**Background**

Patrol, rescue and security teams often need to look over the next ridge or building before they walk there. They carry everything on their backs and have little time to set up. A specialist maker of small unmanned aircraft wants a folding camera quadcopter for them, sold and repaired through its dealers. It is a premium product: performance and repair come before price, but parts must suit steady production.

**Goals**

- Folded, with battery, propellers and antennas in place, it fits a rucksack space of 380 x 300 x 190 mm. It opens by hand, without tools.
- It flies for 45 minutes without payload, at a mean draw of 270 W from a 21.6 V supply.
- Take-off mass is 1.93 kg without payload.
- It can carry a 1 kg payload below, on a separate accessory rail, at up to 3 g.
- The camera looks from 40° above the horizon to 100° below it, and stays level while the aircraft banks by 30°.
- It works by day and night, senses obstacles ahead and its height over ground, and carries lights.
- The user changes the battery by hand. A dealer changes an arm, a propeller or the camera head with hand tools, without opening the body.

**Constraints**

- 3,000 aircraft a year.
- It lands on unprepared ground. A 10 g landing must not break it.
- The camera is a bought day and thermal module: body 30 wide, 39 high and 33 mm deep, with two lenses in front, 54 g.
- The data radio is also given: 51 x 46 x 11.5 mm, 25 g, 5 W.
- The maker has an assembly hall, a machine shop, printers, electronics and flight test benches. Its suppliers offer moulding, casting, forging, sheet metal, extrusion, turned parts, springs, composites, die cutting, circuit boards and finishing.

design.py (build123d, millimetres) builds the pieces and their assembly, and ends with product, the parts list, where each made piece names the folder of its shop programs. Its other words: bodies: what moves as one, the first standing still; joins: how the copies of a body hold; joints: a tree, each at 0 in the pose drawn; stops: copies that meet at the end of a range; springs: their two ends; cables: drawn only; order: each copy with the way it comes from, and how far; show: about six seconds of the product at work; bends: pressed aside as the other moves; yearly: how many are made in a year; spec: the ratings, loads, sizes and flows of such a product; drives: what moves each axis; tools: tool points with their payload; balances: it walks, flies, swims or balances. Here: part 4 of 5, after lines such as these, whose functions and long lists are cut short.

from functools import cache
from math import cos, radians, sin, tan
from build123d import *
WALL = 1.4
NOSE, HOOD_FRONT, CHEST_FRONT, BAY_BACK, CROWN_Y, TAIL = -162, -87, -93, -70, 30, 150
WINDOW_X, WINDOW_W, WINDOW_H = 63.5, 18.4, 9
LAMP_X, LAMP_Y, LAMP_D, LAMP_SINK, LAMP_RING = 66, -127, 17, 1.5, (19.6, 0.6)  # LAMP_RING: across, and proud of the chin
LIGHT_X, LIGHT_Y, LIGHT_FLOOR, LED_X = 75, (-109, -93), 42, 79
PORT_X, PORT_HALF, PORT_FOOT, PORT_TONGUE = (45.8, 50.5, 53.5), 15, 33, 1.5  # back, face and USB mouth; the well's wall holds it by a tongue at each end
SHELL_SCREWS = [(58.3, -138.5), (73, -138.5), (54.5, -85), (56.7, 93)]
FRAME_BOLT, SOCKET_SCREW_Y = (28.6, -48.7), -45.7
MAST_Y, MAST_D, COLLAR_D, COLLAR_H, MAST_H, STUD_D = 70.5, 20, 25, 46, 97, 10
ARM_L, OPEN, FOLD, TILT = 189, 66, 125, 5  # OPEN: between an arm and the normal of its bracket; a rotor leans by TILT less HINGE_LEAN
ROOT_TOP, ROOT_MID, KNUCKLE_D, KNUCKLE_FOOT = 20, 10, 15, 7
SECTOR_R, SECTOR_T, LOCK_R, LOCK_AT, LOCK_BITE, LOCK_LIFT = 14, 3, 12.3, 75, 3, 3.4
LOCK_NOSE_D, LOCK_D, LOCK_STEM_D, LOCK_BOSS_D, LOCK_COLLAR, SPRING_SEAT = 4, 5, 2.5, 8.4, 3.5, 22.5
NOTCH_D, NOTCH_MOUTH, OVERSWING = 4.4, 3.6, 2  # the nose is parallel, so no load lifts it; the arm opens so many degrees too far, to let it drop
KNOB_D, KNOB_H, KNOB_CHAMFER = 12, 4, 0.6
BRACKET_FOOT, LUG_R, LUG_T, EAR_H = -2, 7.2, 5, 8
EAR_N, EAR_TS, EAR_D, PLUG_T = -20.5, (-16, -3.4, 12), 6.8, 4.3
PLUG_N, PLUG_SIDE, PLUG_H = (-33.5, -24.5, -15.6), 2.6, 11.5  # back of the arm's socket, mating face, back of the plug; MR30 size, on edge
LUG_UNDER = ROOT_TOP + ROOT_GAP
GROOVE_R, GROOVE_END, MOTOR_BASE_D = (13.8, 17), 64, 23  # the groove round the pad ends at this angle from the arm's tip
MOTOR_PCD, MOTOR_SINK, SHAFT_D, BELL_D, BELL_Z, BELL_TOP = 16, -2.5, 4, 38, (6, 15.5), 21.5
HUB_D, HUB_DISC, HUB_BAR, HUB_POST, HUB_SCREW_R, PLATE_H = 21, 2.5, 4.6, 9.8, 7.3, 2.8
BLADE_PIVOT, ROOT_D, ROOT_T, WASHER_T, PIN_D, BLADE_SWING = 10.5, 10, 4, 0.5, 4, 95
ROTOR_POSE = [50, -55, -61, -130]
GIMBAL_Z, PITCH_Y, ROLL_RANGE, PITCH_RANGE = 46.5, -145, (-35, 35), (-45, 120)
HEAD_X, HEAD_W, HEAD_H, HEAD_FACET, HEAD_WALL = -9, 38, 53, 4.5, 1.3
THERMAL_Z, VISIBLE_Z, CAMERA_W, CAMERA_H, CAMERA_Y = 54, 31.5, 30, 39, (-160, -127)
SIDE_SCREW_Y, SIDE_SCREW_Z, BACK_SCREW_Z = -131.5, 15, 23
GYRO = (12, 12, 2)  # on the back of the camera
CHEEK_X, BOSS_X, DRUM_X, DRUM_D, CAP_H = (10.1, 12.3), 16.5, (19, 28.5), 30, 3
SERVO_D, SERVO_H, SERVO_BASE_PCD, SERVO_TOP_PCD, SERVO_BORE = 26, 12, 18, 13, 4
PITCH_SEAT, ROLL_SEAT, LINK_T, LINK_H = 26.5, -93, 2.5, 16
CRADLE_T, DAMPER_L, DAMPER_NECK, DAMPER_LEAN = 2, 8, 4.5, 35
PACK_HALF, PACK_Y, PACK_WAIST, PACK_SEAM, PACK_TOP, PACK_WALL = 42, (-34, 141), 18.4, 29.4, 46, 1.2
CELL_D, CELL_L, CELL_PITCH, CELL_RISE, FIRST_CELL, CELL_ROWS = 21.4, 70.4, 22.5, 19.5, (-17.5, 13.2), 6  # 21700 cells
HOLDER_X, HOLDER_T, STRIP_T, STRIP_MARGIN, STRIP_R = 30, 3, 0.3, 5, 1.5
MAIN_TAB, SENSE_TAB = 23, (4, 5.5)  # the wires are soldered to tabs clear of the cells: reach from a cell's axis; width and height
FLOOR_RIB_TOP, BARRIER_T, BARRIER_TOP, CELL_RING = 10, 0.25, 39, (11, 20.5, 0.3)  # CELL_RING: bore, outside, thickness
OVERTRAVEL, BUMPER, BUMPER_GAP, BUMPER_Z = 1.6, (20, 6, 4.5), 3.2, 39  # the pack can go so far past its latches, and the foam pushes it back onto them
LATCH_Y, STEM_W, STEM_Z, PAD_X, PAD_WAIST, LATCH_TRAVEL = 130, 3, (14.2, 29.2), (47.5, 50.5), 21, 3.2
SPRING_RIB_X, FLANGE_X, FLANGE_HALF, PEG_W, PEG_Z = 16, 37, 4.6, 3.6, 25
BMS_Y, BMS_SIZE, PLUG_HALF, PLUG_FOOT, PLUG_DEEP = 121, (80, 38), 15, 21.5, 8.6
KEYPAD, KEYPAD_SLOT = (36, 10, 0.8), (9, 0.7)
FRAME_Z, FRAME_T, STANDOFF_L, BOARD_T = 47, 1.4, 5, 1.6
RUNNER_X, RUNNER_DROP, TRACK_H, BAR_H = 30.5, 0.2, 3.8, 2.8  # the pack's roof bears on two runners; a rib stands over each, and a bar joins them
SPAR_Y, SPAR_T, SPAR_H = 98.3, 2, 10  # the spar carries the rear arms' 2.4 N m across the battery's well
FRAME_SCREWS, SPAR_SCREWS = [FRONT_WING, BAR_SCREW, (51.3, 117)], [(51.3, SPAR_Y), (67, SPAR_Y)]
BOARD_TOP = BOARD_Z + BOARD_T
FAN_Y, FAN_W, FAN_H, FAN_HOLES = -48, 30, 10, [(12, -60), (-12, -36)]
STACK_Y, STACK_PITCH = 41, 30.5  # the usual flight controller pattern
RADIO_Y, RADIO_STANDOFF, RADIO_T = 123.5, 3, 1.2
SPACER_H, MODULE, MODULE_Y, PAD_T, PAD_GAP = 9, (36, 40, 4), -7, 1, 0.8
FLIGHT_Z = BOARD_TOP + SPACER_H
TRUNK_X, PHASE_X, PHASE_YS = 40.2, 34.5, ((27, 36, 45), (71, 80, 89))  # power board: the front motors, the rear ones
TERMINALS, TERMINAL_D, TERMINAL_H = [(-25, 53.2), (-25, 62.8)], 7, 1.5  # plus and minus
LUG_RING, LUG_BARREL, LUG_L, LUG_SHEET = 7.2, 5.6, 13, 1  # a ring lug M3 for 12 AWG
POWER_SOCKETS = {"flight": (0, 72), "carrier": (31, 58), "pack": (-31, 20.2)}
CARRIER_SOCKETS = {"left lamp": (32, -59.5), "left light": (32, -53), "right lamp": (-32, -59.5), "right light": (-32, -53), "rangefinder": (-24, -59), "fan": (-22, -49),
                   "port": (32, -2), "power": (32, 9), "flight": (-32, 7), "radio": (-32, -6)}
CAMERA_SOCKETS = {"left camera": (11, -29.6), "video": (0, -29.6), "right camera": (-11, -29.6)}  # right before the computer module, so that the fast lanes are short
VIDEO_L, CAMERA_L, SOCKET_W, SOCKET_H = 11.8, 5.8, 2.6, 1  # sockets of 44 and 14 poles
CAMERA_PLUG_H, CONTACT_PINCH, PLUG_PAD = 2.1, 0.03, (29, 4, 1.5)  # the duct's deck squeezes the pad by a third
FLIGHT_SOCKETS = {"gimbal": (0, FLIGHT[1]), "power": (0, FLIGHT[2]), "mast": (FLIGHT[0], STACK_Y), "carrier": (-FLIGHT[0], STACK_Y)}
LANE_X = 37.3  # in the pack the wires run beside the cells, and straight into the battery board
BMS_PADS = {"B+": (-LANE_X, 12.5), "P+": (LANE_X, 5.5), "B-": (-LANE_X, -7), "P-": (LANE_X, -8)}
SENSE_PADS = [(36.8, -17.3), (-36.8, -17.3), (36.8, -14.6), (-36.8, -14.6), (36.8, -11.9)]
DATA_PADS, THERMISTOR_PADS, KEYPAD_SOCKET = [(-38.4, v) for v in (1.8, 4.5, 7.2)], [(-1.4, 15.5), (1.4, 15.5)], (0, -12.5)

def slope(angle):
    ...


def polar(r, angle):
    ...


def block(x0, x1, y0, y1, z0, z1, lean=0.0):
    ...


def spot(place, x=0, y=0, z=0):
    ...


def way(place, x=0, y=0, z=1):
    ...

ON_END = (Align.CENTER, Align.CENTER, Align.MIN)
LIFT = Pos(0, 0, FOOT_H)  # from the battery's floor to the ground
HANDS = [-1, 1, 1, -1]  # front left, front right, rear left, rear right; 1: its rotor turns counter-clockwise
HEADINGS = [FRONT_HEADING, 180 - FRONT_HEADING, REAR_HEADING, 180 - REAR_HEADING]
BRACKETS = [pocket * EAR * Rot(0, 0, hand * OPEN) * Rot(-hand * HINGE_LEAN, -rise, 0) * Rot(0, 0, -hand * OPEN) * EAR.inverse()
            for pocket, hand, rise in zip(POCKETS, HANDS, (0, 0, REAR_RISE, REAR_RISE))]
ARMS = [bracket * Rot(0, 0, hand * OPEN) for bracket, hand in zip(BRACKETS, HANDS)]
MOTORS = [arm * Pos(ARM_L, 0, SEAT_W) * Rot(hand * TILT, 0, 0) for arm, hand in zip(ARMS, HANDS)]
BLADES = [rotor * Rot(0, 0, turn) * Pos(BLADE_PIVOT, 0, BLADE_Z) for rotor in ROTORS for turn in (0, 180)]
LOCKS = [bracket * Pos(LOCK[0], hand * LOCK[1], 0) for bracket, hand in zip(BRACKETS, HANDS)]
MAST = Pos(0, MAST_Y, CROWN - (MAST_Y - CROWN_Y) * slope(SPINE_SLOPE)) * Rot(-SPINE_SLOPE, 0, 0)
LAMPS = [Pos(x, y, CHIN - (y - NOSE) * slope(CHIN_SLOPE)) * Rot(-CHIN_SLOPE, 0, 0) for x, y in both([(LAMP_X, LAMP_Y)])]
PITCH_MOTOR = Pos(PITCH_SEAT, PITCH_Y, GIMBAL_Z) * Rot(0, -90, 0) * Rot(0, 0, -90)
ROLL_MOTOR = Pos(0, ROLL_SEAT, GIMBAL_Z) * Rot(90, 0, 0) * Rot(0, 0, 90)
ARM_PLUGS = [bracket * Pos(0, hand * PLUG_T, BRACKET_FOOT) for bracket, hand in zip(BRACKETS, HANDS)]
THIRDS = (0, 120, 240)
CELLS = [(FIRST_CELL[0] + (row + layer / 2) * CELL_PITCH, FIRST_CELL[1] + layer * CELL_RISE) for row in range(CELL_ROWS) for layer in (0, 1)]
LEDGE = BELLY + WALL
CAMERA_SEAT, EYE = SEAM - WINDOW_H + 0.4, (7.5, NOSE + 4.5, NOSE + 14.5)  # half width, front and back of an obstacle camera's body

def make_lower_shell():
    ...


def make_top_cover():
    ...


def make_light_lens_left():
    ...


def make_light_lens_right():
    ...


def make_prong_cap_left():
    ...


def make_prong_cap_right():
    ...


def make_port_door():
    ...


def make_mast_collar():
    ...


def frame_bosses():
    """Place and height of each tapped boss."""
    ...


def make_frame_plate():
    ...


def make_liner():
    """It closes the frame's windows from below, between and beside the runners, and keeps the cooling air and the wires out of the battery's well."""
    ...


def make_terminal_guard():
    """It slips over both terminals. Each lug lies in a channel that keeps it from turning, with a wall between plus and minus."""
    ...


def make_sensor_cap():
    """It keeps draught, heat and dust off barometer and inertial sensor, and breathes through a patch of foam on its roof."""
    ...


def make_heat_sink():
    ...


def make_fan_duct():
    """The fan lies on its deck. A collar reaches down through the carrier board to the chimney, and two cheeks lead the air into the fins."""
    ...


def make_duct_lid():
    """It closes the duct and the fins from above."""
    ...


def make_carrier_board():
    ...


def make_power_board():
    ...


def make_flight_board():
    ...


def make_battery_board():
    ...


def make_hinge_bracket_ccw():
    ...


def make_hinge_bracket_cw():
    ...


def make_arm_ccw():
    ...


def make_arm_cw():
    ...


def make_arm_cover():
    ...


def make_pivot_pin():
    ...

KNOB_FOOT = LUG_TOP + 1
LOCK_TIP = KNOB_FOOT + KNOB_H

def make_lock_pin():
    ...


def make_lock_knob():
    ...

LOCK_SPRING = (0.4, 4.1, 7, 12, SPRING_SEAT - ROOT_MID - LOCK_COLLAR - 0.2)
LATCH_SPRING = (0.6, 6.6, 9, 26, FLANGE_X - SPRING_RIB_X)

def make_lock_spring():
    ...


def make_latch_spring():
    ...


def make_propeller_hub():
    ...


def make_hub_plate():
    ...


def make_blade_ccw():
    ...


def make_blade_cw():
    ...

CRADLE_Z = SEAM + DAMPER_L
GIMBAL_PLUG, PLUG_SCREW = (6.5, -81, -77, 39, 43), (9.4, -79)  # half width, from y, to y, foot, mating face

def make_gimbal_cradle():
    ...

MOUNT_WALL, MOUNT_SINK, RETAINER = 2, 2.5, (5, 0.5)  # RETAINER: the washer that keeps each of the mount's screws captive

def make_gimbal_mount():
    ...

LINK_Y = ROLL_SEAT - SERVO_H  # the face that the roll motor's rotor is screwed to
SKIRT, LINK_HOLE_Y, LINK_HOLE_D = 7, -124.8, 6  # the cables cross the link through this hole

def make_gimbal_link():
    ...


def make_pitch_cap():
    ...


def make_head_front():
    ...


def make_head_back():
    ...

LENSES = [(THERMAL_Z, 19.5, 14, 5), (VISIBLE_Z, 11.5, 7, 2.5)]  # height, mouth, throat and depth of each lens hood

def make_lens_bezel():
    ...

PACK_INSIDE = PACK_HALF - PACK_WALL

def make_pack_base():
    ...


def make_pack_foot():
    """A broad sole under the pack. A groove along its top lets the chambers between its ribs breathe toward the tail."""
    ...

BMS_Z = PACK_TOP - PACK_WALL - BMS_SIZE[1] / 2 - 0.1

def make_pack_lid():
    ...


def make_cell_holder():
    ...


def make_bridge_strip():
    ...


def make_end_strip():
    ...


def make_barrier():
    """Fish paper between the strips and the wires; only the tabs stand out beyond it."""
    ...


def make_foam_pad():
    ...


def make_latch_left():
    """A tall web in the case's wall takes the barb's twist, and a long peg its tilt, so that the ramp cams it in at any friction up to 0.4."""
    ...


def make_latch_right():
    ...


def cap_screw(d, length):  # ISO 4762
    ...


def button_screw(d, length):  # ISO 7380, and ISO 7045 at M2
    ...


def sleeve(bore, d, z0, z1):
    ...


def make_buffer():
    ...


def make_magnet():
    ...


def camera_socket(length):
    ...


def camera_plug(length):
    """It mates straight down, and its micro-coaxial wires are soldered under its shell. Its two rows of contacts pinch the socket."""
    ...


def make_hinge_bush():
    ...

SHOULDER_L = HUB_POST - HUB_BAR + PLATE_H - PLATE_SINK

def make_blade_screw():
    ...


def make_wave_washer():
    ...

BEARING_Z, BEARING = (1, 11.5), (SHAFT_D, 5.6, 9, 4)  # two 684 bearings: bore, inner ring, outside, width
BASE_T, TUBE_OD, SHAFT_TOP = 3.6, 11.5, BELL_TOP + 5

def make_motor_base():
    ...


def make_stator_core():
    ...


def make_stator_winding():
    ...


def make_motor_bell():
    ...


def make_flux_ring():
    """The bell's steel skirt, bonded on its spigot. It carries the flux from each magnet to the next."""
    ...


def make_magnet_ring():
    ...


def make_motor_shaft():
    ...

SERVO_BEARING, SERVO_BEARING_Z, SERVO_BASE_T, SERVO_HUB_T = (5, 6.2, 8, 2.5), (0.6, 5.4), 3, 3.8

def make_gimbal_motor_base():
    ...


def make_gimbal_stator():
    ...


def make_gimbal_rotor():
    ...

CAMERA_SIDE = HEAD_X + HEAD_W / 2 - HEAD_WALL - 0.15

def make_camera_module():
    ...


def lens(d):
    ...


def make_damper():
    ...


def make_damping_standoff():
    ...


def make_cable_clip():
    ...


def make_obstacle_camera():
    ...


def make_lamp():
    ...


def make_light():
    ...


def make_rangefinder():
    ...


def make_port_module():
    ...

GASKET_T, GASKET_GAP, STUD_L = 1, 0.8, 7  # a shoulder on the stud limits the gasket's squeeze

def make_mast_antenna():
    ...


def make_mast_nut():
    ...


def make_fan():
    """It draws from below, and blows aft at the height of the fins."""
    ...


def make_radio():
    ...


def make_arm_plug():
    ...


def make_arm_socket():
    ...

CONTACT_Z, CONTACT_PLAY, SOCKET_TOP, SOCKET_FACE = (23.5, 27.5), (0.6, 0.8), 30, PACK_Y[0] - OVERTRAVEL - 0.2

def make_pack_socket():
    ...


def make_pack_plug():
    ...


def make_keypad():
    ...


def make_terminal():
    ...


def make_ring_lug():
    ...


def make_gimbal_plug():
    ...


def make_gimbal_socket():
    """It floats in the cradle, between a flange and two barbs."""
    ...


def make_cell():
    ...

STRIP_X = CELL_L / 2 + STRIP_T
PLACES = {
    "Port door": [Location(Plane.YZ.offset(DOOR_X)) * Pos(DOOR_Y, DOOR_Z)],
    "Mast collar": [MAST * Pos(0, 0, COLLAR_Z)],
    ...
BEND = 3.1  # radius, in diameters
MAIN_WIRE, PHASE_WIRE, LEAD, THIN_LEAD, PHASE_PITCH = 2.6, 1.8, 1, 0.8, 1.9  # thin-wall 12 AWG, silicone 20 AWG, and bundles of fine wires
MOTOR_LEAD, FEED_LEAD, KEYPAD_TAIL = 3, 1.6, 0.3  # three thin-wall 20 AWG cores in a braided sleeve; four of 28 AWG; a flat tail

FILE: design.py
RED, DARK, WHITE = "red rubber", "black rubber", "white rubber"
ARCH_Z, OVER_SOCKETS, LYING_Z = BOARD_TOP + 5.8, BOARD_TOP + 7, FLIGHT_Z + BOARD_T + 0.8
UNDER_DUCT, ON_PLUG, OVER_BAR, OVER_SPAR = BOARD_TOP + 2.3, BOARD_TOP + 1.3, FRAME_Z + BAR_H + 1.4, FRAME_Z + SPAR_H + 1.2


def cable(d, finish, **runs):
    """Straight runs with a bend at each corner. runs: the corners on each body, in their order."""
    bodies = [body for body, points in runs.items() for _ in points]
    points = [Vector(*p) for run in runs.values() for p in run]
    ways = [(b - a).normalized() for a, b in zip(points, points[1:])]
    through = [(bodies[0], points[0], ways[0])]
    for body, corner, before, after in zip(bodies[1:], points[1:], ways, ways[1:]):
        reach = BEND * d * slope(before.get_angle(after) / 2)
        through += [(body, corner - before * reach, before), (body, corner + after * reach, after)]
    through.append((bodies[-1], points[-1], ways[-1]))
    kept = [b for a, b in zip(through, through[1:-1]) if min((b[1] - other[1]).length for other in (a, through[-1])) > 0.1]
    return {"d": d, "finish": finish, "through": [[body, list(spot(LIFT, *p)), list(v)] for body, p, v in (through[0], *kept, through[-1])]}


def abreast(points, by):
    """The same way, so far to its left."""
    points = [Vector(*p) for p in points]
    lefts = [Vector(0, 0, 1).cross(b - a).normalized() for a, b in zip(points, points[1:])]
    return [tuple(p + (a + b) * (by / (1 + a.dot(b)))) for p, a, b in zip(points, lefts[:1] + lefts, lefts + lefts[-1:])]


def sided(side, points):
    return [(side * x, y, z) for x, y, z in points]


def down_to(x, y, z=OVER_SOCKETS):
    return [(x, y, z), (x, y, BOARD_TOP)]


def lying(name):
    """The way into a socket at the flight board's edge."""
    edge = Vector(*FLIGHT_SOCKETS[name], LYING_Z)
    out = Vector(edge.X, edge.Y - STACK_Y).normalized()
    return [tuple(edge + out * 6), tuple(edge - out * 3)]


def motor_lead(k):
    """It passes between the pivot's head and the cover's tongue. Folding draws 2 mm of it from the slack in the arm."""
    hand, arm = HANDS[k], ARMS[k]
    hinge = [spot(BRACKETS[k], PLUG_N[2] + n, hand * PLUG_T, 2.7) for n in (0, 2.6)]
    beam = [spot(arm, u, hand * v, w) for u, v, w in ((-2.4, 0, 2.7), (9.9, 0, 3.3), (76, 2.5, 35.6), (104, -2.5, 36.4), (132, 2.5, 37.4), (158, 0, 38.2))]
    lead = cable(MOTOR_LEAD, DARK, **{"frame": hinge, f"{CORNERS[k]} arm": beam + [spot(MOTORS[k], u, 0, w) for u, w in ((-21, -3.3), (-MOTOR_BASE_D / 2, 1.4))]})
    next(point for point in lead["through"] if point[0] != "frame")[0] = "frame"  # the bend under the pivot begins on the bracket
    return lead


def phase_wires(side):
    """From the sockets of both arms of one side to the power board."""
    middle = sum(PLUG_N[:2]) / 2 + 0.5
    trunk = [(*spot(ARM_PLUGS[0], middle, 0, PLUG_H)[:2], 49.8), (46, -42, 49.8), (TRUNK_X, -30, 49.8), (TRUNK_X, -23, 49.8), (TRUNK_X, -15, OVER_BAR),
             (TRUNK_X, 2, OVER_BAR), (TRUNK_X - 1.2, 12.5, ARCH_Z)]
    ways = []
    for lane, y_front, y_rear in zip((1, 0, -1), *PHASE_YS):
        ahead, front = abreast(trunk, lane * PHASE_PITCH), spot(ARM_PLUGS[0], middle - lane * PHASE_PITCH, 0, PLUG_H)
        x, y, z = spot(ARM_PLUGS[2], middle + lane * PHASE_PITCH, 0, PLUG_H)
        ways += [[front, *ahead, (ahead[-1][0], y_front - 9, ARCH_Z), *down_to(PHASE_X, y_front, ARCH_Z)], [(x, y, z), (x, y - lane * 1.5, ARCH_Z), *down_to(PHASE_X, y_rear, ARCH_Z)]]
    return [cable(PHASE_WIRE, DARK, frame=sided(side, points)) for points in ways]


def prong_cables(side):
    """Camera, lamp and light to the carrier board, and the antenna's lead to the radio."""
    x, y = CAMERA_SOCKETS["left camera"]
    camera = [(LAMP_X, EYE[2], 33.4), (LAMP_X, -128, 33.4), (62, -82, 48), (51.4, -62, 53), (44, -52, 60.4), (36, -37, 62), (28, y - 2, 59), (20, y - 2, ON_PLUG + 0.4), (x + CAMERA_L / 2 + 0.5, y - 2, ON_PLUG)]
    lamp = [spot(LAMPS[0], z=7), spot(LAMPS[0], z=14), (60, -80, 49.5), (47, -64, 52), (40, -60, OVER_SOCKETS), *down_to(*CARRIER_SOCKETS["left lamp"])]
    light = [(LED_X, sum(LIGHT_Y) / 2, z) for z in (LIGHT_FLOOR - WALL - 5, 30)]
    light += [(69, -93, 31), (60.5, -78, 46.5), (48, -60.5, 52), (40, -54, OVER_SOCKETS), *down_to(*CARRIER_SOCKETS["left light"])]
    antenna = [(LAMP_X, -79, 53.5), (LAMP_X + 1, -62, 54), (57, -42, 53), (45, -16, 50.4), (45, SPAR_Y - 8, 50.4), (45, SPAR_Y - 3, OVER_SPAR), (45, SPAR_Y + 4, OVER_SPAR),
               (34, RADIO_Y - 9.5, 54), (18.5, RADIO_Y - 9.5, 54)]
    return [cable(d, finish, frame=sided(side, points)) for d, finish, points in ((LEAD, DARK, camera), (LEAD, RED, lamp), (THIN_LEAD, RED, light), (THIN_LEAD, DARK, antenna))]


def gimbal_cables():
    """The leads of camera, gyro and pitch motor run through the hollow shafts. Their 3 mm plugs pass the bores, and go into the back of the gimbal's plug."""
    groove, face, plug = DRUM_X[1] + 0.7, LINK_Y - LINK_T - 1, GIMBAL_PLUG[1]

    def along_link(z):
        return [(groove, LINK_HOLE_Y - 1, z), (23, LINK_HOLE_Y + 1, z), (22.4, -119.8, z), (11.3, face, z), (0, face, z)]

    def to_plug(x, z, end):
        return [(x, ROLL_SEAT + 3.5 + z - GIMBAL_Z, z), (x, plug - 4.5 + z - GIMBAL_Z, end), (x, plug, end)]

    low, high, beside, back = GIMBAL_Z - 0.9, GIMBAL_Z + 0.9, HEAD_X + CAMERA_W / 2 + 1.3, CAMERA_Y[1] + GYRO[2] / 2
    gyro = [(HEAD_X + GYRO[0] / 2, back, GIMBAL_Z), (beside, back, GIMBAL_Z), (beside, PITCH_Y, GIMBAL_Z)]
    return [cable(THIN_LEAD, DARK, head=[(HEAD_X + CAMERA_W / 2, PITCH_Y, low)], link=[(groove, PITCH_Y, low), *along_link(low)], frame=to_plug(0, low, 40)),
            cable(THIN_LEAD, WHITE, head=gyro, link=[(groove, PITCH_Y, GIMBAL_Z), *along_link(GIMBAL_Z)], frame=to_plug(0, GIMBAL_Z, 41)),
            cable(THIN_LEAD, DARK, link=[(PITCH_SEAT, PITCH_Y - 4.3, high), (groove, PITCH_Y - 4.3, high), *along_link(high)], frame=to_plug(0, high, 42)),
            cable(THIN_LEAD, DARK, frame=[(4.4, ROLL_SEAT, GIMBAL_Z), *to_plug(4.4, GIMBAL_Z, 41)])]


def pack_wires():
    """Both poles from the cells to the battery board and on to the plug, a sense wire from each bridge, three data wires, and the leads of thermistor and keypad."""
    front, tab = PACK_Y[0] + 4.6, MAIN_TAB - 4

    def from_pad(pad, *ys):
        return [(pad[0], y, BMS_Z - pad[1]) for y in (BMS_Y, *ys)]

    lying_on, (plus_y, plus_z), (minus_y, minus_z) = -STRIP_X - MAIN_WIRE / 2, CELLS[-2], CELLS[1]
    wires = [cable(MAIN_WIRE, RED, pack=[*from_pad(BMS_PADS["B+"], BMS_Y - 3), (lying_on, plus_y + tab, plus_z)]),
             cable(MAIN_WIRE, DARK, pack=[*from_pad(BMS_PADS["B-"], minus_y - tab + 6), (lying_on, minus_y - tab, minus_z)]),
             *[cable(MAIN_WIRE, finish, pack=[*from_pad(BMS_PADS[name], 100), (LANE_X, 70, z), (LANE_X, front, z), (PLUG_HALF, front, z)])
               for name, finish, z in (("P+", RED, 23.6), ("P-", DARK, 27.4))]]
    for row, (x, v) in enumerate(SENSE_PADS):
        side, y, z = x / abs(x), CELLS[2 * row + 1][0] + CELL_PITCH / 2, minus_z + STRIP_MARGIN + SENSE_TAB[1] - 2
        lane = side * (PACK_INSIDE - 1.8)
        wires.append(cable(THIN_LEAD, WHITE, pack=[*from_pad((x, v), BMS_Y - 3), (lane, BMS_Y - 10, BMS_Z - v), (lane, y + 8, BMS_Z - v), (side * (STRIP_X + THIN_LEAD / 2), y, z)]))
    for pad, z in zip(DATA_PADS, (25.4, 24, 22.6)):
        x = 1.2 - PACK_INSIDE
        wires.append(cable(THIN_LEAD, WHITE, pack=[*from_pad(pad, 116), (x, 104, z), (x, front, z), (-PLUG_HALF, front, z)]))
    for pad in THERMISTOR_PADS:
        y, z = CELLS[-2][0] + CELL_D / 2 + 1.6, CELLS[-2][1]
        wires.append(cable(0.6, WHITE, pack=[*from_pad(pad, BMS_Y - 5), (pad[0], y + 3, z), (pad[0], y, z)]))
    slot, rim = BMS_Y + BOARD_T + 1, PACK_SEAM - KEYPAD_SLOT[1] / 2
    return wires + [cable(KEYPAD_TAIL, WHITE, pack=[(0, y, z) for y, z in ((PACK_Y[1], rim), (slot, rim), (slot, BMS_Z - KEYPAD_SOCKET[1]))])]


def battery_leads():
    """From the pack's socket across the chimney's wall and along the right side: minus, plus above it, and the data lead on top."""
    def out(x, z, up):
        back = (z - 38.2) / 3
        return [(x, -44 + (x + 4) / 2.2, SOCKET_TOP), (x, -44 + (x + 4) / 2.2, z), (-38.6, -60 - back, z), (-38.6, -42 - back, up)]

    lane, lug = -46.2, BOARD_TOP + TERMINAL_H + LUG_BARREL / 2
    leads = [cable(MAIN_WIRE, finish, frame=[*out(x0, z, up), (lane, -24, up), (lane, y - 18, up), (lane, y, lug), (x - LUG_L, y, lug)])
             for (x, y), finish, (x0, z, up) in zip(TERMINALS, (RED, DARK), ((-4, 41, 55.1), (-8, 38.2, 52.3)))]
    return leads + [cable(LEAD, WHITE, frame=[*out(0, 43.4, 57.4), (-36, 4, OVER_SOCKETS + 1.6), *down_to(*POWER_SOCKETS["pack"], OVER_SOCKETS + 1.6)])]


def body_cables():
    gap, (_, y0, y1, _, _), (x, y) = BAY_BACK + 3.2, GIMBAL_PLUG, CAMERA_SOCKETS["video"]

    def from_gimbal(x):
        return [(x, (y0 + y1) / 2, CRADLE_Z + CRADLE_T + 1.2), (x, (y0 + y1) / 2, 51.5), (x, gap, 51.5)]

    wires = [cable(FEED_LEAD, RED, frame=down_to(*POWER_SOCKETS["carrier"])[::-1] + down_to(*CARRIER_SOCKETS["power"])),
             cable(LEAD, DARK, frame=[*from_gimbal(2), (16.4, gap, UNDER_DUCT), (16.4, y - 5.4, UNDER_DUCT), (5, y - 5.4, UNDER_DUCT), (x + 1, y - SOCKET_W / 2 - 1.8, ON_PLUG)])]
    ways = {"rangefinder": [(-8.8, -62, 28), (-14, -62, 28), (-15, gap - 0.4, 42), (-24.5, gap - 0.4, 42), (-24.5, gap, OVER_SOCKETS)],
            "fan": [(-FAN_W / 2, CARRIER_SOCKETS["fan"][1], OVER_SOCKETS)], "port": [(PORT_X[1] - 0.8, 12.5, FRAME_Z - 0.1), (PORT_X[1] - 0.8, 12.5, 51), (42, 3, OVER_SOCKETS)],
            "radio": [(-12, RADIO_Y - 18, FRAME_Z + RADIO_STANDOFF + 6.5), (-12, RADIO_Y - 18, OVER_SOCKETS), (-25, 80, OVER_SOCKETS), (-25, 2, OVER_SOCKETS)]}
    wires += [cable(LEAD, DARK, frame=points + down_to(*CARRIER_SOCKETS[name])) for name, points in ways.items()]
    loop = [(3, 88, 63), (-16, 104, 63.2), (-16, 134, 63.2), (20, 134, 63.2)]  # long enough to lay the cover beside the body while the mast is plugged in
    ways = {"gimbal": [*from_gimbal(-2), (-2, gap, 70), (0, 10.5, 70)], "power": down_to(*POWER_SOCKETS["flight"], 59.5)[::-1],
            "mast": [spot(MAST, 3, 0, -STUD_L), spot(MAST, 3, 0, -STUD_L - 3.6), *loop, (26.5, 63, LYING_Z)], "carrier": [*down_to(*CARRIER_SOCKETS["flight"], LYING_Z)[::-1], (-29, 26, LYING_Z)]}
    return wires + [cable(LEAD, WHITE, frame=points + lying(name)) for name, points in ways.items()]


CORNERS = ["front left", "front right", "rear left", "rear right"]
CABLES = [*pack_wires(), *battery_leads(), *body_cables(), *gimbal_cables(), *[wire for side in (1, -1) for wire in phase_wires(side) + prong_cables(side)],
          *[motor_lead(k) for k in range(4)]]


if __name__ == "__main__":
    def copies(name, piece):
        return [LIFT * place * piece for place in PLACES[name]]

    assembly = Compound(children=[
        LIFT * make_lower_shell(),  # Lower shell-1
        LIFT * make_top_cover(),  # Top cover-1
        LIFT * make_prong_cap_left(),  # Prong cap left-1
        LIFT * make_prong_cap_right(),  # Prong cap right-1
        LIFT * make_light_lens_left(),  # Light lens left-1
        LIFT * make_light_lens_right(),  # Light lens right-1
        *copies("Port door", make_port_door()),  # Port door
        *copies("Mast collar", make_mast_collar()),  # Mast collar
        *copies("Mast antenna", make_mast_antenna()),  # Mast antenna
        *copies("Mast gasket", sleeve(14.5, 24, 0, GASKET_T)),  # Mast gasket
        *copies("Mast nut", make_mast_nut()),  # Mast nut
        *copies("Camera window", block(0.1 - WINDOW_W / 2, WINDOW_W / 2 - 0.1, 0, 1.2, 0.05, WINDOW_H - 0.05)),  # Camera window
        *copies("Obstacle camera", make_obstacle_camera()),  # Obstacle camera
        *copies("Lamp", make_lamp()),  # Lamp
        *copies("Light", make_light()),  # Light
        *copies("Film antenna", block(-4, 4, -15, 15, -0.6, 0)),  # Film antenna
        LIFT * make_rangefinder(),  # Rangefinder-1
        LIFT * make_port_module(),  # Port module-1
        LIFT * make_pack_socket(),  # Pack socket-1
        *copies("Bumper", Box(*BUMPER, align=ON_END)),  # Bumper
        *copies("Payload insert", sleeve(3, 4, -5.7, 0)),  # Payload insert
        *copies("Frame plate", make_frame_plate()),  # Frame plate
        *copies("Liner", make_liner()),  # Liner
        *copies("Cable clip", make_cable_clip()),  # Cable clip
        *copies("Carrier board", make_carrier_board()),  # Carrier board
        *copies("Power board", make_power_board()),  # Power board
        *copies("Battery terminal", make_terminal()),  # Battery terminal
        *copies("Terminal guard", make_terminal_guard()),  # Terminal guard
        *copies("Ring lug", make_ring_lug()),  # Ring lug
        *copies("Terminal screw", button_screw(3, 4)),  # Terminal screw
        *copies("Flight board", make_flight_board()),  # Flight board
        *copies("Sensor cap", make_sensor_cap()),  # Sensor cap
        *copies("Sensor foam", Box(5, 3.5, 1, align=ON_END)),  # Sensor foam
        *copies("Video socket", camera_socket(VIDEO_L)),  # Video socket
        *copies("Video plug", camera_plug(VIDEO_L)),  # Video plug
        *copies("Camera socket", camera_socket(CAMERA_L)),  # Camera socket
        *copies("Camera plug", camera_plug(CAMERA_L)),  # Camera plug
        *copies("Plug pad", Box(*PLUG_PAD, align=ON_END)),  # Plug pad
        *copies("Damping standoff", make_damping_standoff()),  # Damping standoff
        *copies("Computer module", Box(*MODULE, align=ON_END)),  # Computer module
        *copies("Thermal pad", Box(30, 30, PAD_T, align=ON_END)),  # Thermal pad
        *copies("Heat sink", make_heat_sink()),  # Heat sink
        LIFT * make_fan_duct(),  # Fan duct-1
        *copies("Fan", make_fan()),  # Fan
        *copies("Duct lid", make_duct_lid()),  # Duct lid
        *copies("Radio pad", Box(30, 30, 2, align=ON_END)),  # Radio pad
        *copies("Radio", make_radio()),  # Radio
        *copies("Shell insert", sleeve(2.5, 3.5, -4, 0)),  # Shell insert
        *copies("Shell screw", cap_screw(2.5, 6)),  # Shell screw
        *copies("Frame screw", button_screw(2.5, 5)),  # Frame screw
        *copies("Spar screw", button_screw(2.5, 14)),  # Spar screw
        *copies("Socket screw", button_screw(3, 8)),  # Socket screw
        *copies("Cap screw", button_screw(2.5, 8)),  # Cap screw
        *copies("Sink screw", cap_screw(2.5, 8)),  # Sink screw
        *copies("Fan screw", cap_screw(2.5, 20)),  # Fan screw
        *copies("Radio screw", button_screw(2.5, 4)),  # Radio screw
        *copies("Hinge bracket CW", make_hinge_bracket_cw()),  # Hinge bracket CW
        *copies("Hinge bracket CCW", make_hinge_bracket_ccw()),  # Hinge bracket CCW
        *copies("Front bracket screw", button_screw(3, 10)),  # Front bracket screw
        *copies("Rear bracket screw", button_screw(3, 18)),  # Rear bracket screw
        *copies("Arm buffer", make_buffer()),  # Arm buffer
        *copies("Arm plug", make_arm_plug()),  # Arm plug
        *copies("Arm socket", make_arm_socket()),  # Arm socket
        *copies("Pivot pin", make_pivot_pin()),  # Pivot pin
        *copies("Lock pin", make_lock_pin()),  # Lock pin
        *copies("Lock spring", make_lock_spring()),  # Lock spring
        *copies("Lock knob", make_lock_knob()),  # Lock knob
        *copies("Arm CW", make_arm_cw()),  # Arm CW
        *copies("Arm CCW", make_arm_ccw()),  # Arm CCW
        *copies("Arm cover", make_arm_cover()),  # Arm cover
        *copies("Hinge bush", make_hinge_bush()),  # Hinge bush
        *copies("Motor base", make_motor_base()),  # Motor base
        *copies("Stator core", make_stator_core()),  # Stator core
        *copies("Stator winding", make_stator_winding()),  # Stator winding
        *copies("Motor bearing outer", sleeve(BEARING[1] + 0.1, BEARING[2], 0, BEARING[3])),  # Motor bearing outer
        *copies("Motor bearing inner", sleeve(*BEARING[:2], 0, BEARING[3])),  # Motor bearing inner
        *copies("Motor bell", make_motor_bell()),  # Motor bell
        *copies("Flux ring", make_flux_ring()),  # Flux ring
        *copies("Magnet ring", make_magnet_ring()),  # Magnet ring
        *copies("Motor shaft", make_motor_shaft()),  # Motor shaft
        *copies("Motor circlip", sleeve(3.2, 5.6, 0.4, 1)),  # Motor circlip
        *copies("Motor screw", button_screw(3, 6)),  # Motor screw
        *copies("Propeller hub", make_propeller_hub()),  # Propeller hub
        *copies("Hub plate", make_hub_plate()),  # Hub plate
        *copies("Hub insert", sleeve(3, 4, -4, 0)),  # Hub insert

        *copies("Hub screw", cap_screw(2, 6)),  # Hub screw
        *copies("Plate screw", button_screw(2.5, 10)),  # Plate screw
        *copies("Blade screw", make_blade_screw()),  # Blade screw
        *copies("Blade washer", sleeve(PIN_D + 0.1, 8, 0, WASHER_T)),  # Blade washer
        *copies("Wave washer", make_wave_washer()),  # Wave washer
        *copies("Blade CW", make_blade_cw()),  # Blade CW
        *copies("Blade CCW", make_blade_ccw()),  # Blade CCW
        LIFT * make_gimbal_cradle(),  # Gimbal cradle-1
        *copies("Damper", make_damper()),  # Damper
        *copies("Cradle insert", sleeve(2.5, 3.5, -4, 0)),  # Cradle insert
        LIFT * make_gimbal_socket(),  # Gimbal socket-1
        LIFT * make_gimbal_plug(),  # Gimbal plug-1
        *copies("Plug screw", button_screw(2.2, 6.5)),  # Plug screw
        LIFT * make_gimbal_mount(),  # Gimbal mount-1
        *copies("Screw retainer", sleeve(2.5, RETAINER[0], -RETAINER[1], 0)),  # Screw retainer
        *copies("Gimbal screw", cap_screw(2.5, 20)),  # Gimbal screw
        LIFT * make_gimbal_link(),  # Gimbal link-1
        *copies("Cable bush", sleeve(5, LINK_HOLE_D - 0.06, 0, 4)),  # Cable bush
        *copies("Roll cable bush", sleeve(5, LINK_HOLE_D - 0.06, 0, LINK_T)),  # Roll cable bush
        *copies("Pitch cap", make_pitch_cap()),  # Pitch cap
        *copies("Gimbal motor base", make_gimbal_motor_base()),  # Gimbal motor base
        *copies("Gimbal stator", make_gimbal_stator()),  # Gimbal stator
        *copies("Gimbal rotor", make_gimbal_rotor()),  # Gimbal rotor
        *copies("Gimbal bearing outer", sleeve(SERVO_BEARING[1] + 0.1, SERVO_BEARING[2], 0, SERVO_BEARING[3])),  # Gimbal bearing outer
        *copies("Gimbal bearing inner", sleeve(*SERVO_BEARING[:2], 0, SERVO_BEARING[3])),  # Gimbal bearing inner
        *copies("Roll motor screw", button_screw(2, 5)),  # Roll motor screw
        *copies("Link screw", button_screw(2, 6)),  # Link screw
        *copies("Pitch cap screw", cap_screw(2, 6)),  # Pitch cap screw
        *copies("Cheek screw", button_screw(2, 8)),  # Cheek screw
        *copies("Camera screw", button_screw(2, 8)),  # Camera screw
        *copies("Head screw", button_screw(2.2, 9.5)),  # Head screw
        LIFT * make_head_front(),  # Head front-1
        LIFT * make_head_back(),  # Head back-1
        LIFT * make_lens_bezel(),  # Lens bezel-1
        LIFT * make_camera_module(),  # Camera module-1
        *copies("Head gyro", Box(*GYRO, align=ON_END)),  # Head gyro
        *copies("Thermal lens", lens(LENSES[0][2] - 0.6)),  # Thermal lens
        *copies("Day lens", lens(LENSES[1][2] - 1.6)),  # Day lens
        LIFT * make_pack_base(),  # Pack base-1
        LIFT * make_pack_foot(),  # Pack foot-1
        LIFT * make_pack_lid(),  # Pack lid-1
        *copies("Cell holder", make_cell_holder()),  # Cell holder
        *copies("Cell", make_cell()),  # Cell
        *copies("Cell ring", sleeve(*CELL_RING[:2], 0, CELL_RING[2])),  # Cell ring
        *copies("Bridge strip", make_bridge_strip()),  # Bridge strip
        *copies("End strip", make_end_strip()),  # End strip
        *copies("Barrier", make_barrier()),  # Barrier
        *copies("Foam pad", make_foam_pad()),  # Foam pad
        *copies("Battery board", make_battery_board()),  # Battery board
        LIFT * make_pack_plug(),  # Pack plug-1
        *copies("Keypad", make_keypad()),  # Keypad
        *copies("Thermistor", block(-2, 2, -1.5, 1.5, 0, 1.6)),  # Thermistor
        LIFT * make_latch_left(),  # Latch left-1
        LIFT * make_latch_right(),  # Latch right-1
        *copies("Latch spring", make_latch_spring()),  # Latch spring
        *copies("Latch magnet", make_magnet()),  # Latch magnet
    ])


# ---------------------------------------------------------------- product
def each(*names):
    """All copies of those pieces."""
    return [f"{name}-{k + 1}" for name in names for k in range(len(PLACES.get(name, [None])))]


def share(k, *names, among=4):
    """The copies that belong to the k-th of the arms, or of the two gimbal motors."""
    return [copy for name in names for copy in each(name)[k * len(each(name)) // among:(k + 1) * len(each(name)) // among]]


def handed(name, k):
    return f"{name} {'CCW' if HANDS[k] > 0 else 'CW'}-{k // 2 + 1}"


def blade(k, n):
    return f"Blade {'CCW' if HANDS[k] > 0 else 'CW'}-{k // 2 * 2 + n + 1}"


def made(name, material, finish, **more):
    return {name: {"folder": name.lower().replace(" ", "_"), "material": material, "finish": finish, **more}}


def bought(name, sold_as, finish=None, grams=None, **more):
    return {name: {"bought": sold_as, **({"finish": finish} if finish else {}), **({"grams": grams} if grams else {}), **more}}


def thread(d, pitch, start, end, male=False):
    return {"male": male, "d": d, "pitch": pitch, "from": list(start), "to": list(end)}


def tapped(d, pitch, circle, z0, z1):
    return [thread(d, pitch, (*polar(circle / 2, turn), z0), (*polar(circle / 2, turn), z1)) for turn in THIRDS]


def bracket_threads(hand):
    return [thread(3, 0.5, (EAR_N, hand * t, BRACKET_FOOT), (EAR_N, hand * t, BRACKET_FOOT + EAR_H)) for t in EAR_TS]


GREY, BLACK, NYLON, PACK_GREY = "#6e7173 plastic", "#222324 plastic", "PA6-GF30", "#5f6263 plastic"
MOTOR = "outer-rotor brushless motor 3308, N42SH, 380 rpm/V, 22 V 250 W"
SERVO = "hollow-shaft brushless gimbal motor 2604 with magnetic encoder, 9 V 5 W"
CAMERA = "day and thermal camera module, 64 MP and 640 x 512, 5 V 2 W"
UP, DOWN, AHEAD, ASTERN, LEFT, RIGHT = (0, 0, 1), (0, 0, -1), (0, -1, 0), (0, 1, 0), (1, 0, 0), (-1, 0, 0)
STATOR_PARTS, BELL_PARTS = ("Motor base", "Stator core", "Stator winding", "Motor bearing outer"), ("Motor bell", "Flux ring", "Magnet ring", "Motor shaft", "Motor bearing inner", "Motor circlip")
SERVO_FIXED, SERVO_MOVING = ("Gimbal motor base", "Gimbal stator", "Gimbal bearing outer"), ("Gimbal rotor", "Gimbal bearing inner")

PIECES = {
    **made("Lower shell", NYLON, GREY),
    **made("Top cover", NYLON, GREY),
    **made("Prong cap left", NYLON, GREY),
    **made("Prong cap right", NYLON, GREY),
    **made("Light lens left", "PC", "#8f9396 plastic"),
    **made("Light lens right", "PC", "#8f9396 plastic"),
    **made("Port door", "TPU", BLACK),
    **made("Mast collar", "aluminium 6061-T6", "aluminium"),
    **made("Frame plate", "aluminium A380", "aluminium", threads=[thread(2.5, 0.45, (x, y, h), (x, y, 0)) for x, y, h in frame_bosses()]),
    **made("Liner", "PET", BLACK),
    **made("Heat sink", "aluminium 6063-T6", "black anodised"),
    **made("Fan duct", "PC-ABS", BLACK),
    **made("Duct lid", "PET", BLACK),
    **made("Terminal guard", "PC-ABS V0", BLACK),
    **made("Sensor cap", "PC-ABS", BLACK),
    **made("Carrier board", "FR4", "green plastic"),
    **made("Power board", "FR4", "green plastic"),
    **made("Flight board", "FR4", "green plastic"),
    **made("Battery board", "FR4", "green plastic"),
    **made("Hinge bracket CW", "aluminium A380", "black paint", threads=bracket_threads(-1)),
    **made("Hinge bracket CCW", "aluminium A380", "black paint", threads=bracket_threads(1)),
    **made("Arm CW", NYLON, BLACK),
    **made("Arm CCW", NYLON, BLACK),
    **made("Arm cover", NYLON, BLACK),
    **made("Blade CW", NYLON, BLACK),
    **made("Blade CCW", NYLON, BLACK),
    **made("Propeller hub", NYLON, BLACK),
    **made("Hub plate", NYLON, BLACK),
    **made("Pivot pin", "stainless steel 304", "stainless steel", set=True),
    **made("Lock pin", "stainless steel 304", "stainless steel", threads=[thread(LOCK_STEM_D, 0.45, (0, 0, KNOB_FOOT), (0, 0, LOCK_TIP), True)]),
    **made("Lock knob", "aluminium 6061-T6", "black anodised", threads=[thread(LOCK_STEM_D, 0.45, (0, 0, 0), (0, 0, KNOB_H))]),
    **made("Lock spring", "stainless steel 304", "stainless steel"),
    **made("Latch spring", "stainless steel 304", "stainless steel"),
    **made("Gimbal cradle", NYLON, BLACK),
    **made("Gimbal mount", "PC", GREY),
    **made("Gimbal link", "aluminium A380", "#2c2d2e paint"),
    **made("Pitch cap", "PC-ABS", "#37383a plastic"),
    **made("Head front", "PC-ABS", GREY),
    **made("Head back", "PC-ABS", BLACK),
    **made("Lens bezel", "PC-ABS", "#2e3031 plastic"),
    **made("Pack base", "PC-ABS V0", PACK_GREY),
    **made("Pack lid", "PC-ABS V0", PACK_GREY),
    **made("Pack foot", "TPU", BLACK),
    **made("Cell holder", "PC-ABS V0", BLACK),
    **made("Foam pad", "foam", "black foam"),
    **made("Barrier", "card", "card"),
    **made("Bridge strip", "steel DC01", "nickel"),
    **made("End strip", "steel DC01", "nickel"),
    **made("Latch left", "acetal (POM)", "#46494b plastic"),
    **made("Latch right", "acetal (POM)", "#46494b plastic"),
    **bought("Motor base", MOTOR, "black paint", 5, material="aluminium", threads=tapped(3, 0.5, MOTOR_PCD, 0, BASE_T)),
    **bought("Stator core", MOTOR, "blackened steel", 21, material="electrical steel M270-35A"),
    **bought("Stator winding", MOTOR, "copper", 12),
    **bought("Magnet ring", MOTOR, "nickel", 3.9),
    **bought("Flux ring", MOTOR, "#4b4d4f paint", 10.2, material="mild steel S235"),
    **bought("Motor bell", MOTOR, "#4b4d4f paint", 4.4, material="aluminium", threads=[thread(2, 0.4, (0, y, BELL_TOP), (0, y, BELL_TOP - 3.6)) for y in (HUB_SCREW_R, -HUB_SCREW_R)]),
    **bought("Motor shaft", MOTOR, "stainless steel", 2.4, threads=[thread(2.5, 0.45, (0, 0, SHAFT_TOP), (0, 0, SHAFT_TOP - 6))]),
    **bought("Motor bearing outer", MOTOR, "blackened steel", 0.7),
    **bought("Motor bearing inner", MOTOR, "stainless steel", 0.3),
    **bought("Motor circlip", MOTOR, "blackened steel", 0.1),
    **bought("Gimbal motor base", SERVO, "black paint", 4, material="aluminium", threads=tapped(2, 0.4, SERVO_BASE_PCD, 0, SERVO_BASE_T)),
    **bought("Gimbal stator", SERVO, "copper", 7),
    **bought("Gimbal rotor", SERVO, "stainless steel", 7, threads=tapped(2, 0.4, SERVO_TOP_PCD, SERVO_H, SERVO_H - SERVO_HUB_T)),
    **bought("Gimbal bearing outer", SERVO, "stainless steel", 0.3),
    **bought("Gimbal bearing inner", SERVO, "stainless steel", 0.15),
    **bought("Camera module", CAMERA, BLACK, 54,
             threads=[thread(2, 0.4, (CAMERA_SIDE, SIDE_SCREW_Y, z), (CAMERA_SIDE - 5.5, SIDE_SCREW_Y, z)) for z in (GIMBAL_Z + SIDE_SCREW_Z, GIMBAL_Z - SIDE_SCREW_Z)]),
    **bought("Thermal lens", CAMERA, "#a8806a plastic", 0.9),
    **bought("Day lens", CAMERA, "#14181c plastic", 0.05),
    **bought("Damper", "silicone gimbal damper, 8 mm", "black rubber", 0.4, material="silicone"),
    **bought("Damping standoff", "rubber-bonded damping standoff M2.5 x 9, male and female", "black rubber", 0.6,
             threads=[thread(2.5, 0.45, (0, 0, 0), (0, 0, -5), True), thread(2.5, 0.45, (0, 0, SPACER_H), (0, 0, SPACER_H - 4.5))]),
    **bought("Hinge bush", "flanged polymer plain bearing 8 x 10 x 6, flange 14 x 1", BLACK, 0.35),
    **bought("Cable clip", "self-adhesive flat cable clip 6 x 2.7", BLACK, 0.05, material="PA6"),
    **bought("Screw retainer", "nylon retaining washer for M2.5, 5 x 0.5", BLACK, 0.01, material="PA6"),
    **bought("Mast antenna", "helix GNSS antenna with receiver and compass, 5 V 0.3 W", BLACK, 20, threads=[thread(STUD_D, 1, (0, 0, 0), (0, 0, -STUD_L), True)]),
    **bought("Mast gasket", "flat rubber washer 14.5 x 24 x 1", "black rubber", 0.5, material="rubber EPDM"),
    **bought("Mast nut", "panel nut M10x1", "brass", 1.5, threads=[thread(STUD_D, 1, (0, 0, 0), (0, 0, -3))]),
    **bought("Camera window", "tinted cover glass 18.2 x 8.9 x 1.2", "#1b1d1f plastic", 0.5, material="glass"),
    **bought("Obstacle camera", "global-shutter camera module, 5 V 0.3 W", BLACK, 2),
    **bought("Lamp", "LED lamp with reflector, 5 V 0.5 W", "#2b2926 plastic", 1.5),
    **bought("Light", "LED 3", "clear"),
    **bought("Film antenna", "adhesive film antenna 8 x 30", BLACK, 0.4),
    **bought("Rangefinder", "laser rangefinder module, 5 V 0.3 W", "#3a3c3d plastic", 2),
    **bought("Port module", "USB-C and microSD port module", "stainless steel", 2),
    **bought("Computer module", "eight-core computer module, 5 V 7 W", "stainless steel", 12),
    **bought("Thermal pad", "thermal pad 30 x 30 x 1", "#7f9cc4 rubber", 2, material="silicone"),
    **bought("Radio pad", "thermal pad 30 x 30 x 2", "#7f9cc4 rubber", 4, material="silicone"),
    **bought("Fan", "blower fan 30 x 30 x 10, 5 V 0.6 W", BLACK, 7),
    **bought("Radio", "two-board data radio, 5 V 5 W", "aluminium", 25),
    **bought("Pack socket", "battery connector with guide posts, four power and three signal blades, 40 A", BLACK, 6,
             threads=[thread(3, 0.5, (0, SOCKET_SCREW_Y, LEDGE + 2), (0, SOCKET_SCREW_Y, SOCKET_TOP - 0.5))]),
    **bought("Pack plug", "battery receptacle with sprung contacts, four power and three signal slots, 40 A", BLACK, 4),
    **bought("Bumper", "self-adhesive foam pad 20 x 6 x 4.5", "black foam", 0.15, material="foam"),
    **bought("Plug pad", "self-adhesive firm foam pad 29 x 4 x 1.5", "black foam", 0.05, material="foam"),
    **bought("Sensor foam", "open-cell foam vent filter 5 x 3.5 x 1, with an adhesive rim", "black foam", 0.01, material="foam"),
    **bought("Video socket", "board-to-board receptacle, 44 poles at 0.4", BLACK, 0.05),
    **bought("Video plug", "board-to-board plug, 44 poles at 0.4, on a micro-coaxial lead", "stainless steel", 0.2),
    **bought("Camera socket", "board-to-board receptacle, 14 poles at 0.4", BLACK, 0.03),
    **bought("Camera plug", "board-to-board plug, 14 poles at 0.4, on a micro-coaxial lead", "stainless steel", 0.1),
    **bought("Battery terminal", "solder-in screw terminal M3, 50 A", "nickel", 0.5, material="brass", threads=[thread(3, 0.5, (0, 0, TERMINAL_H), (0, 0, -BOARD_T))]),
    **bought("Ring lug", "crimp ring lug M3 for 12 AWG", "nickel", 1.1, material="copper"),
    **bought("Arm plug", "keyed three-pole plug, 3.5 mm pitch, 15 A", BLACK, 1.2),
    **bought("Arm socket", "keyed three-pole panel socket, 3.5 mm pitch, 15 A", BLACK, 1.2),
    **bought("Gimbal plug", "keyed 40-pole docking plug, with micro-coaxial sockets on its back", BLACK, 0.7),
    **bought("Gimbal socket", "keyed 40-pole floating docking socket with leads", BLACK, 0.7),
    **bought("Head gyro", "six-axis inertial sensor module, 3.3 V", "green plastic", 0.5),
    **bought("Keypad", "membrane keypad with one key and four LEDs, flat tail of 7 poles at 1.0", BLACK, 0.5),
    **bought("Cell ring", "self-adhesive fish-paper ring for 21700 cells", "#4f6f5a paint", 0.08, material="card"),
    **bought("Cell", "lithium-ion cell 21700, 3.6 V 5 Ah", "#3f7d5a plastic", 68, material="steel"),
    **bought("Thermistor", "NTC thermistor 10 k", BLACK, 0.1),
    **bought("Blade screw", "shoulder screw 4 x 6.6, M3", "stainless steel", 1, threads=[thread(3, 0.5, (0, 0, -SHOULDER_L), (0, 0, -SHOULDER_L - 4), True)]),
    **bought("Blade washer", "PTFE washer 4.1 x 8 x 0.5", BLACK, 0.04, material="PTFE"),
    **bought("Wave washer", "light wave spring 4.4 x 8, strip 0.12, 25 N/mm", "blackened steel", 0.03, material="spring steel", flexible=True),
    **bought("Cable bush", "nylon cable bush 5 x 6 x 4", BLACK, 0.04, material="PA6"),
    **bought("Roll cable bush", "nylon cable bush 5 x 6 x 2.5", BLACK, 0.03, material="PA6"),
    **bought("Arm buffer", "FOOT 6x3"),
    **bought("Latch magnet", "MAGNET 2x3"),
    **bought("Shell insert", "INSERT M2.5x4"),
    **bought("Hub insert", "INSERT M3x4"),
    **bought("Payload insert", "INSERT M3x5.7"),
    **bought("Cradle insert", "INSERT M2.5x4"),
    # Screws and lock knobs go in with a locking patch or threadlocker, which is not listed
    **{name: {"bought": size, "finish": "stainless steel"} for name, size in {
        "Shell screw": "ISO4762 M2.5x6", "Frame screw": "ISO7380 M2.5x5", "Spar screw": "ISO7380 M2.5x14", "Socket screw": "ISO7380 M3x8", "Cap screw": "ISO7380 M2.5x8", "Sink screw": "ISO4762 M2.5x8",
        "Fan screw": "ISO4762 M2.5x20", "Radio screw": "ISO7380 M2.5x4", "Front bracket screw": "ISO7380 M3x10", "Rear bracket screw": "ISO7380 M3x18",
        "Motor screw": "ISO7380 M3x6", "Hub screw": "ISO4762 M2x6", "Plate screw": "ISO7380 M2.5x10", "Gimbal screw": "ISO4762 M2.5x20", "Roll motor screw": "ISO7045 M2x5",
        "Link screw": "ISO7045 M2x6", "Cheek screw": "ISO7045 M2x8", "Camera screw": "ISO7045 M2x8", "Head screw": "TAPPING 2.2x9.5",
        "Plug screw": "TAPPING 2.2x6.5", "Terminal screw": "ISO7380 M3x4"}.items()},
    **bought("Pitch cap screw", "ISO4762 M2x6", "blackened steel"),
}

BODIES = {"frame": ["Lower shell-1"],
          "link": each("Gimbal link", "Cable bush", "Roll cable bush", "Pitch cap", "Link screw", "Pitch cap screw") + share(0, *SERVO_MOVING, among=2) + share(1, *SERVO_FIXED, among=2),
          "head": each("Head back", "Head front", "Lens bezel", "Camera module", "Head gyro", "Thermal lens", "Day lens", "Cheek screw", "Camera screw", "Head screw")
          + share(1, *SERVO_MOVING, among=2),
          "pack": each("Pack base", "Pack foot", "Pack lid", "Cell holder", "Cell", "Cell ring", "Bridge strip", "End strip", "Barrier", "Foam pad", "Battery board", "Pack plug", "Keypad",
                       "Thermistor", "Latch spring"),
          "left latch": ["Latch left-1", "Latch magnet-1"], "right latch": ["Latch right-1", "Latch magnet-2"]}
JOINTS = [{"name": "roll", "type": "hinge", "on": "frame", "moves": "link", "at": spot(ROLL_MOTOR), "axis": ASTERN, "range": list(ROLL_RANGE)},
          {"name": "pitch", "type": "hinge", "on": "link", "moves": "head", "at": spot(PITCH_MOTOR), "axis": LEFT, "range": list(PITCH_RANGE)},
          {"name": "battery", "type": "slide", "on": "frame", "moves": "pack", "at": (0, 0, LEDGE), "axis": ASTERN, "range": [0, 190], "comes_out": True, "lifted": True,
           "after": {"left latch": LATCH_TRAVEL, "right latch": LATCH_TRAVEL}}]
DRIVES = [{"joint": joint, "by": [f"Gimbal motor base-{k}", f"Gimbal rotor-{k}"], "rated": 0.03, "peak": 0.05, "speed": 180} for k, joint in ((1, "roll"), (2, "pitch"))]
STOPS, SPRINGS, JOINS, BENDS, STOWED = [], [], [], [], []
for k, (side, name) in enumerate(((1, "left"), (-1, "right"))):
    seat = (side * SPRING_RIB_X, LATCH_Y, PEG_Z)
    JOINTS.append({"name": f"{name} latch", "type": "slide", "on": "pack", "moves": f"{name} latch", "at": (side * PACK_HALF, *seat[1:]), "axis": (-side, 0, 0), "range": [0, LATCH_TRAVEL]})
    STOPS += [{"joint": f"{name} latch", "at": at, "between": [f"Latch {name}-1", "Pack base-1"]} for at in (0, LATCH_TRAVEL)]
    SPRINGS.append({"copy": f"Latch spring-{k + 1}", "from": ["pack", seat], "to": [f"{name} latch", (seat[0] + side * LATCH_SPRING[4], *seat[1:])]})
    JOINS += [[f"Light lens {name}-1", "Top cover-1", "glue"], [f"Damper-{k + 1}", f"Prong cap {name}-1", "snap"], [f"Damper-{k + 3}", "Lower shell-1", "snap"],
              [f"Latch magnet-{k + 1}", f"Latch {name}-1", "press"]]

for k, corner in enumerate(CORNERS):
    arm, bracket, pin, fold = handed("Arm", k), handed("Hinge bracket", k), f"Lock pin-{k + 1}", -HANDS[k] * FOLD
    ends = sorted((HANDS[k] * OVERSWING, fold))
    park = (90 - ROTOR_POSE[k] + HEADINGS[k] + 180) % 360 - 180  # the hub lies across the arm, and both blades along it
    STOWED.append({f"{corner} rotor": park, f"{corner} blade 1": 90, f"{corner} blade 2": -90, f"{corner} lock": LOCK_LIFT})
    BODIES[f"{corner} arm"] = [arm] + share(k, "Arm cover", "Hinge bush", "Motor screw", *STATOR_PARTS)
    BODIES[f"{corner} lock"] = share(k, "Lock pin", "Lock knob")
    BODIES[f"{corner} rotor"] = share(k, *BELL_PARTS, "Propeller hub", "Hub plate", "Hub insert", "Hub screw", "Plate screw", "Blade screw", "Blade washer", "Wave washer")
    JOINTS += [{"name": f"{corner} lock", "type": "slide", "on": "frame", "moves": f"{corner} lock", "at": spot(LOCKS[k], z=LUG_UNDER), "axis": way(ARMS[k]), "range": [0, LOCK_LIFT]},
               {"name": f"{corner} fold", "type": "hinge", "on": "frame", "moves": f"{corner} arm", "at": spot(ARMS[k], z=ROOT_MID), "axis": way(ARMS[k]),
                "range": ends, "after": dict(STOWED[k]), "holds_by": [pin, arm]},
               {"name": f"{corner} rotor", "type": "hinge", "on": f"{corner} arm", "moves": f"{corner} rotor", "at": spot(MOTORS[k], z=BELL_Z[0]), "axis": way(MOTORS[k])}]
    for n in (0, 1):
        BODIES[f"{corner} blade {n + 1}"] = [blade(k, n)]
        JOINTS.append({"name": f"{corner} blade {n + 1}", "type": "hinge", "on": f"{corner} rotor", "moves": f"{corner} blade {n + 1}", "at": spot(BLADES[2 * k + n]),
                       "axis": way(MOTORS[k]), "range": [-BLADE_SWING, BLADE_SWING], "holds_by": [share(k, "Wave washer")[n], blade(k, n)]})
    DRIVES.append({"joint": f"{corner} rotor", "by": [f"Motor base-{k + 1}", f"Motor bell-{k + 1}"], "rated": 0.15, "peak": 0.25, "speed": 6500 * 6})
    STOPS += [{"joint": f"{corner} fold", "at": at, "between": [arm, bracket]} for at in ends]
    BENDS.append([f"Arm buffer-{k + 1}", arm])
    STOPS += [{"joint": f"{corner} lock", "at": 0, "between": [pin, arm]}, {"joint": f"{corner} lock", "at": LOCK_LIFT, "between": [pin, bracket]}]
    SPRINGS.append({"copy": f"Lock spring-{k + 1}", "from": ["frame", spot(LOCKS[k], z=SPRING_SEAT)], "to": [f"{corner} lock", spot(LOCKS[k], z=SPRING_SEAT - LOCK_SPRING[4])]})
    JOINS += [[f"Arm cover-{k + 1}", arm, "glue"], [f"Arm plug-{k + 1}", bracket, "glue"], [f"Arm buffer-{k + 1}", bracket, "glue"]]
    JOINS += [[f"Pivot pin-{k + 1}", bracket, "press"], [f"Pivot pin-{k + 1}", bracket, "stake"]]
    JOINS += [[bush, arm, "press"] for bush in share(k, "Hinge bush")] + [[insert, f"Propeller hub-{k + 1}", "press"] for insert in share(k, "Hub insert")]
for k in (0, 1):  # a front arm folds outside the rear one, which goes first
    next(j for j in JOINTS if j["name"] == f"{CORNERS[k]} fold")["after"].update(STOWED[k + 2], **{f"{CORNERS[k + 2]} fold": -HANDS[k + 2] * FOLD})

for joint in JOINTS:
    joint["at"] = spot(LIFT, *joint["at"])
for spring in SPRINGS:
    for end in (spring["from"], spring["to"]):
        end[1] = spot(LIFT, *end[1])

FRAME_HOLD = 2 * len(FRAME_SCREWS)  # so many of the frame screws hold the frame, and the others the boards
COVER_INSERTS, FRAME_INSERTS = each("Shell insert")[:2 * len(SHELL_SCREWS) + 2], each("Shell insert")[2 * len(SHELL_SCREWS) + 2:]
for these, to, how in [
        (each("Camera window", "Obstacle camera", "Lamp", "Rangefinder", "Bumper"), "Lower shell-1", "glue"), (FRAME_INSERTS + each("Payload insert"), "Lower shell-1", "press"),
        (COVER_INSERTS, "Top cover-1", "press"), (each("Light", "Film antenna"), "Top cover-1", "glue"), (each("Port door"), "Top cover-1", "snap"),
        (each("Mast collar"), "Mast antenna-1", "glue"), (each("Sensor foam"), "Sensor cap-1", "glue"), (each("Sensor cap"), "Flight board-1", "glue"), (each("Plug pad"), "Fan duct-1", "glue"),
        *[([plug], socket, "press") for plug, socket in zip(each("Video plug", "Camera plug"), each("Video socket", "Camera socket"))],
        (each("Computer module", "Video socket", "Camera socket"), "Carrier board-1", "solder"), (each("Battery terminal"), "Power board-1", "solder"), (each("Thermal pad", "Duct lid"), "Heat sink-1", "glue"),
        (each("Liner", "Radio pad", "Cable clip"), "Frame plate-1", "glue"),
        (each("Damper"), "Gimbal cradle-1", "snap"), (each("Cradle insert"), "Gimbal cradle-1", "press"), (each("Gimbal socket"), "Gimbal cradle-1", "snap"),
        (each("Head gyro"), "Camera module-1", "glue"), (each("Lens bezel"), "Head front-1", "glue"), (each("Cable bush", "Roll cable bush"), "Gimbal link-1", "glue"),
        (each("Pack base", "Cell holder"), "Pack lid-1", "glue"),
        (each("Cell holder", "Keypad", "Pack foot"), "Pack base-1", "glue"), (each("Cell holder"), "Battery board-1", "glue"), (each("Thermistor"), "Cell-11", "glue"),
        (each("Cell"), "Cell holder-1", "glue"), (each("Cell"), "Cell holder-2", "glue"),
        (each("Cell")[:2], "End strip-1", "weld"), (each("Cell")[-2:], "End strip-2", "weld"),  # spot welds
        *[(each("Cell")[2 * row:2 * row + 4], f"Bridge strip-{row + 1}", "weld") for row in range(CELL_ROWS - 1)],
        *[([ring], cell_copy, "glue") for ring, cell_copy in zip(each("Cell ring"), each("Cell"))],
        (["Barrier-1"], "Bridge strip-3", "glue"), (["Barrier-2"], "Bridge strip-2", "glue"), (["Foam pad-1"], "Barrier-1", "glue"), (["Foam pad-2"], "Barrier-2", "glue")]:
    JOINS += [[copy, to, how] for copy in these]


def put(copies, side=None, travel=30):
    return {"put": [copies] if isinstance(copies, str) else copies, **({"from": side, "travel": travel} if side else {})}


def group(name, steps, side, travel):
    return [{"group": name, "steps": steps}, put("@" + name, side, travel)]


def arm_steps(k):
    """One arm module. The pivot is riveted before the motor's lead is laid over its head; then the module is pushed into its pocket and screwed from below."""
    up, down, bushes = way(ARMS[k]), way(ARMS[k], z=-1), share(k, "Hinge bush")
    hinge = [put(handed("Hinge bracket", k)), put(share(k, "Lock spring"), down), put(share(k, "Lock pin"), down, 35), put(share(k, "Lock knob"), up, 10),
             put(share(k, "Arm buffer"), way(ARMS[k], 0, -HANDS[k], 0), 3)]
    module = [put(handed("Arm", k)), put(bushes[0], up, 12), put(bushes[1], down, 15), *group(f"{CORNERS[k]} hinge", hinge, up, 60), put(share(k, "Pivot pin"), down),
              put(share(k, *STATOR_PARTS, *BELL_PARTS), way(MOTORS[k])), put(share(k, "Motor screw"), way(MOTORS[k], z=-1), 15),
              put(share(k, "Arm plug"), down, 16), put(share(k, "Arm cover"), down, 50)]
    screws = share(k % 2, "Front bracket screw" if k < 2 else "Rear bracket screw", among=2)
    return [*group(f"{CORNERS[k]} module", module, way(BRACKETS[k], 1, 0, 0), 45), put(screws, down)]


def propeller_steps(k):
    """A propeller is built upside down, on its two standing screws, and is fitted and changed as one unit."""
    up, down = way(MOTORS[k]), way(MOTORS[k], z=-1)
    hub = [put(share(k, "Propeller hub")), put(share(k, "Hub insert"), up, 12)]
    unit = [put(share(k, "Hub plate")), put(share(k, "Blade screw"), up, 20),
            *[put(copies, down, 15) for copies in (share(k, "Wave washer"), [blade(k, 0), blade(k, 1)], share(k, "Blade washer"))], *group(f"{CORNERS[k]} hub", hub, down, 15)]
    return [*group(f"{CORNERS[k]} propeller", unit, up, 15), put(share(k, "Hub screw", "Plate screw"), up, 20)]


AIRCRAFT = [
    put("Lower shell-1"), put(FRAME_INSERTS, UP, 10), put(each("Payload insert"), DOWN, 15), put(each("Camera window"), UP),
    put(each("Obstacle camera", "Rangefinder", "Port module", "Pack socket"), UP), put(each("Bumper"), ASTERN, 10),
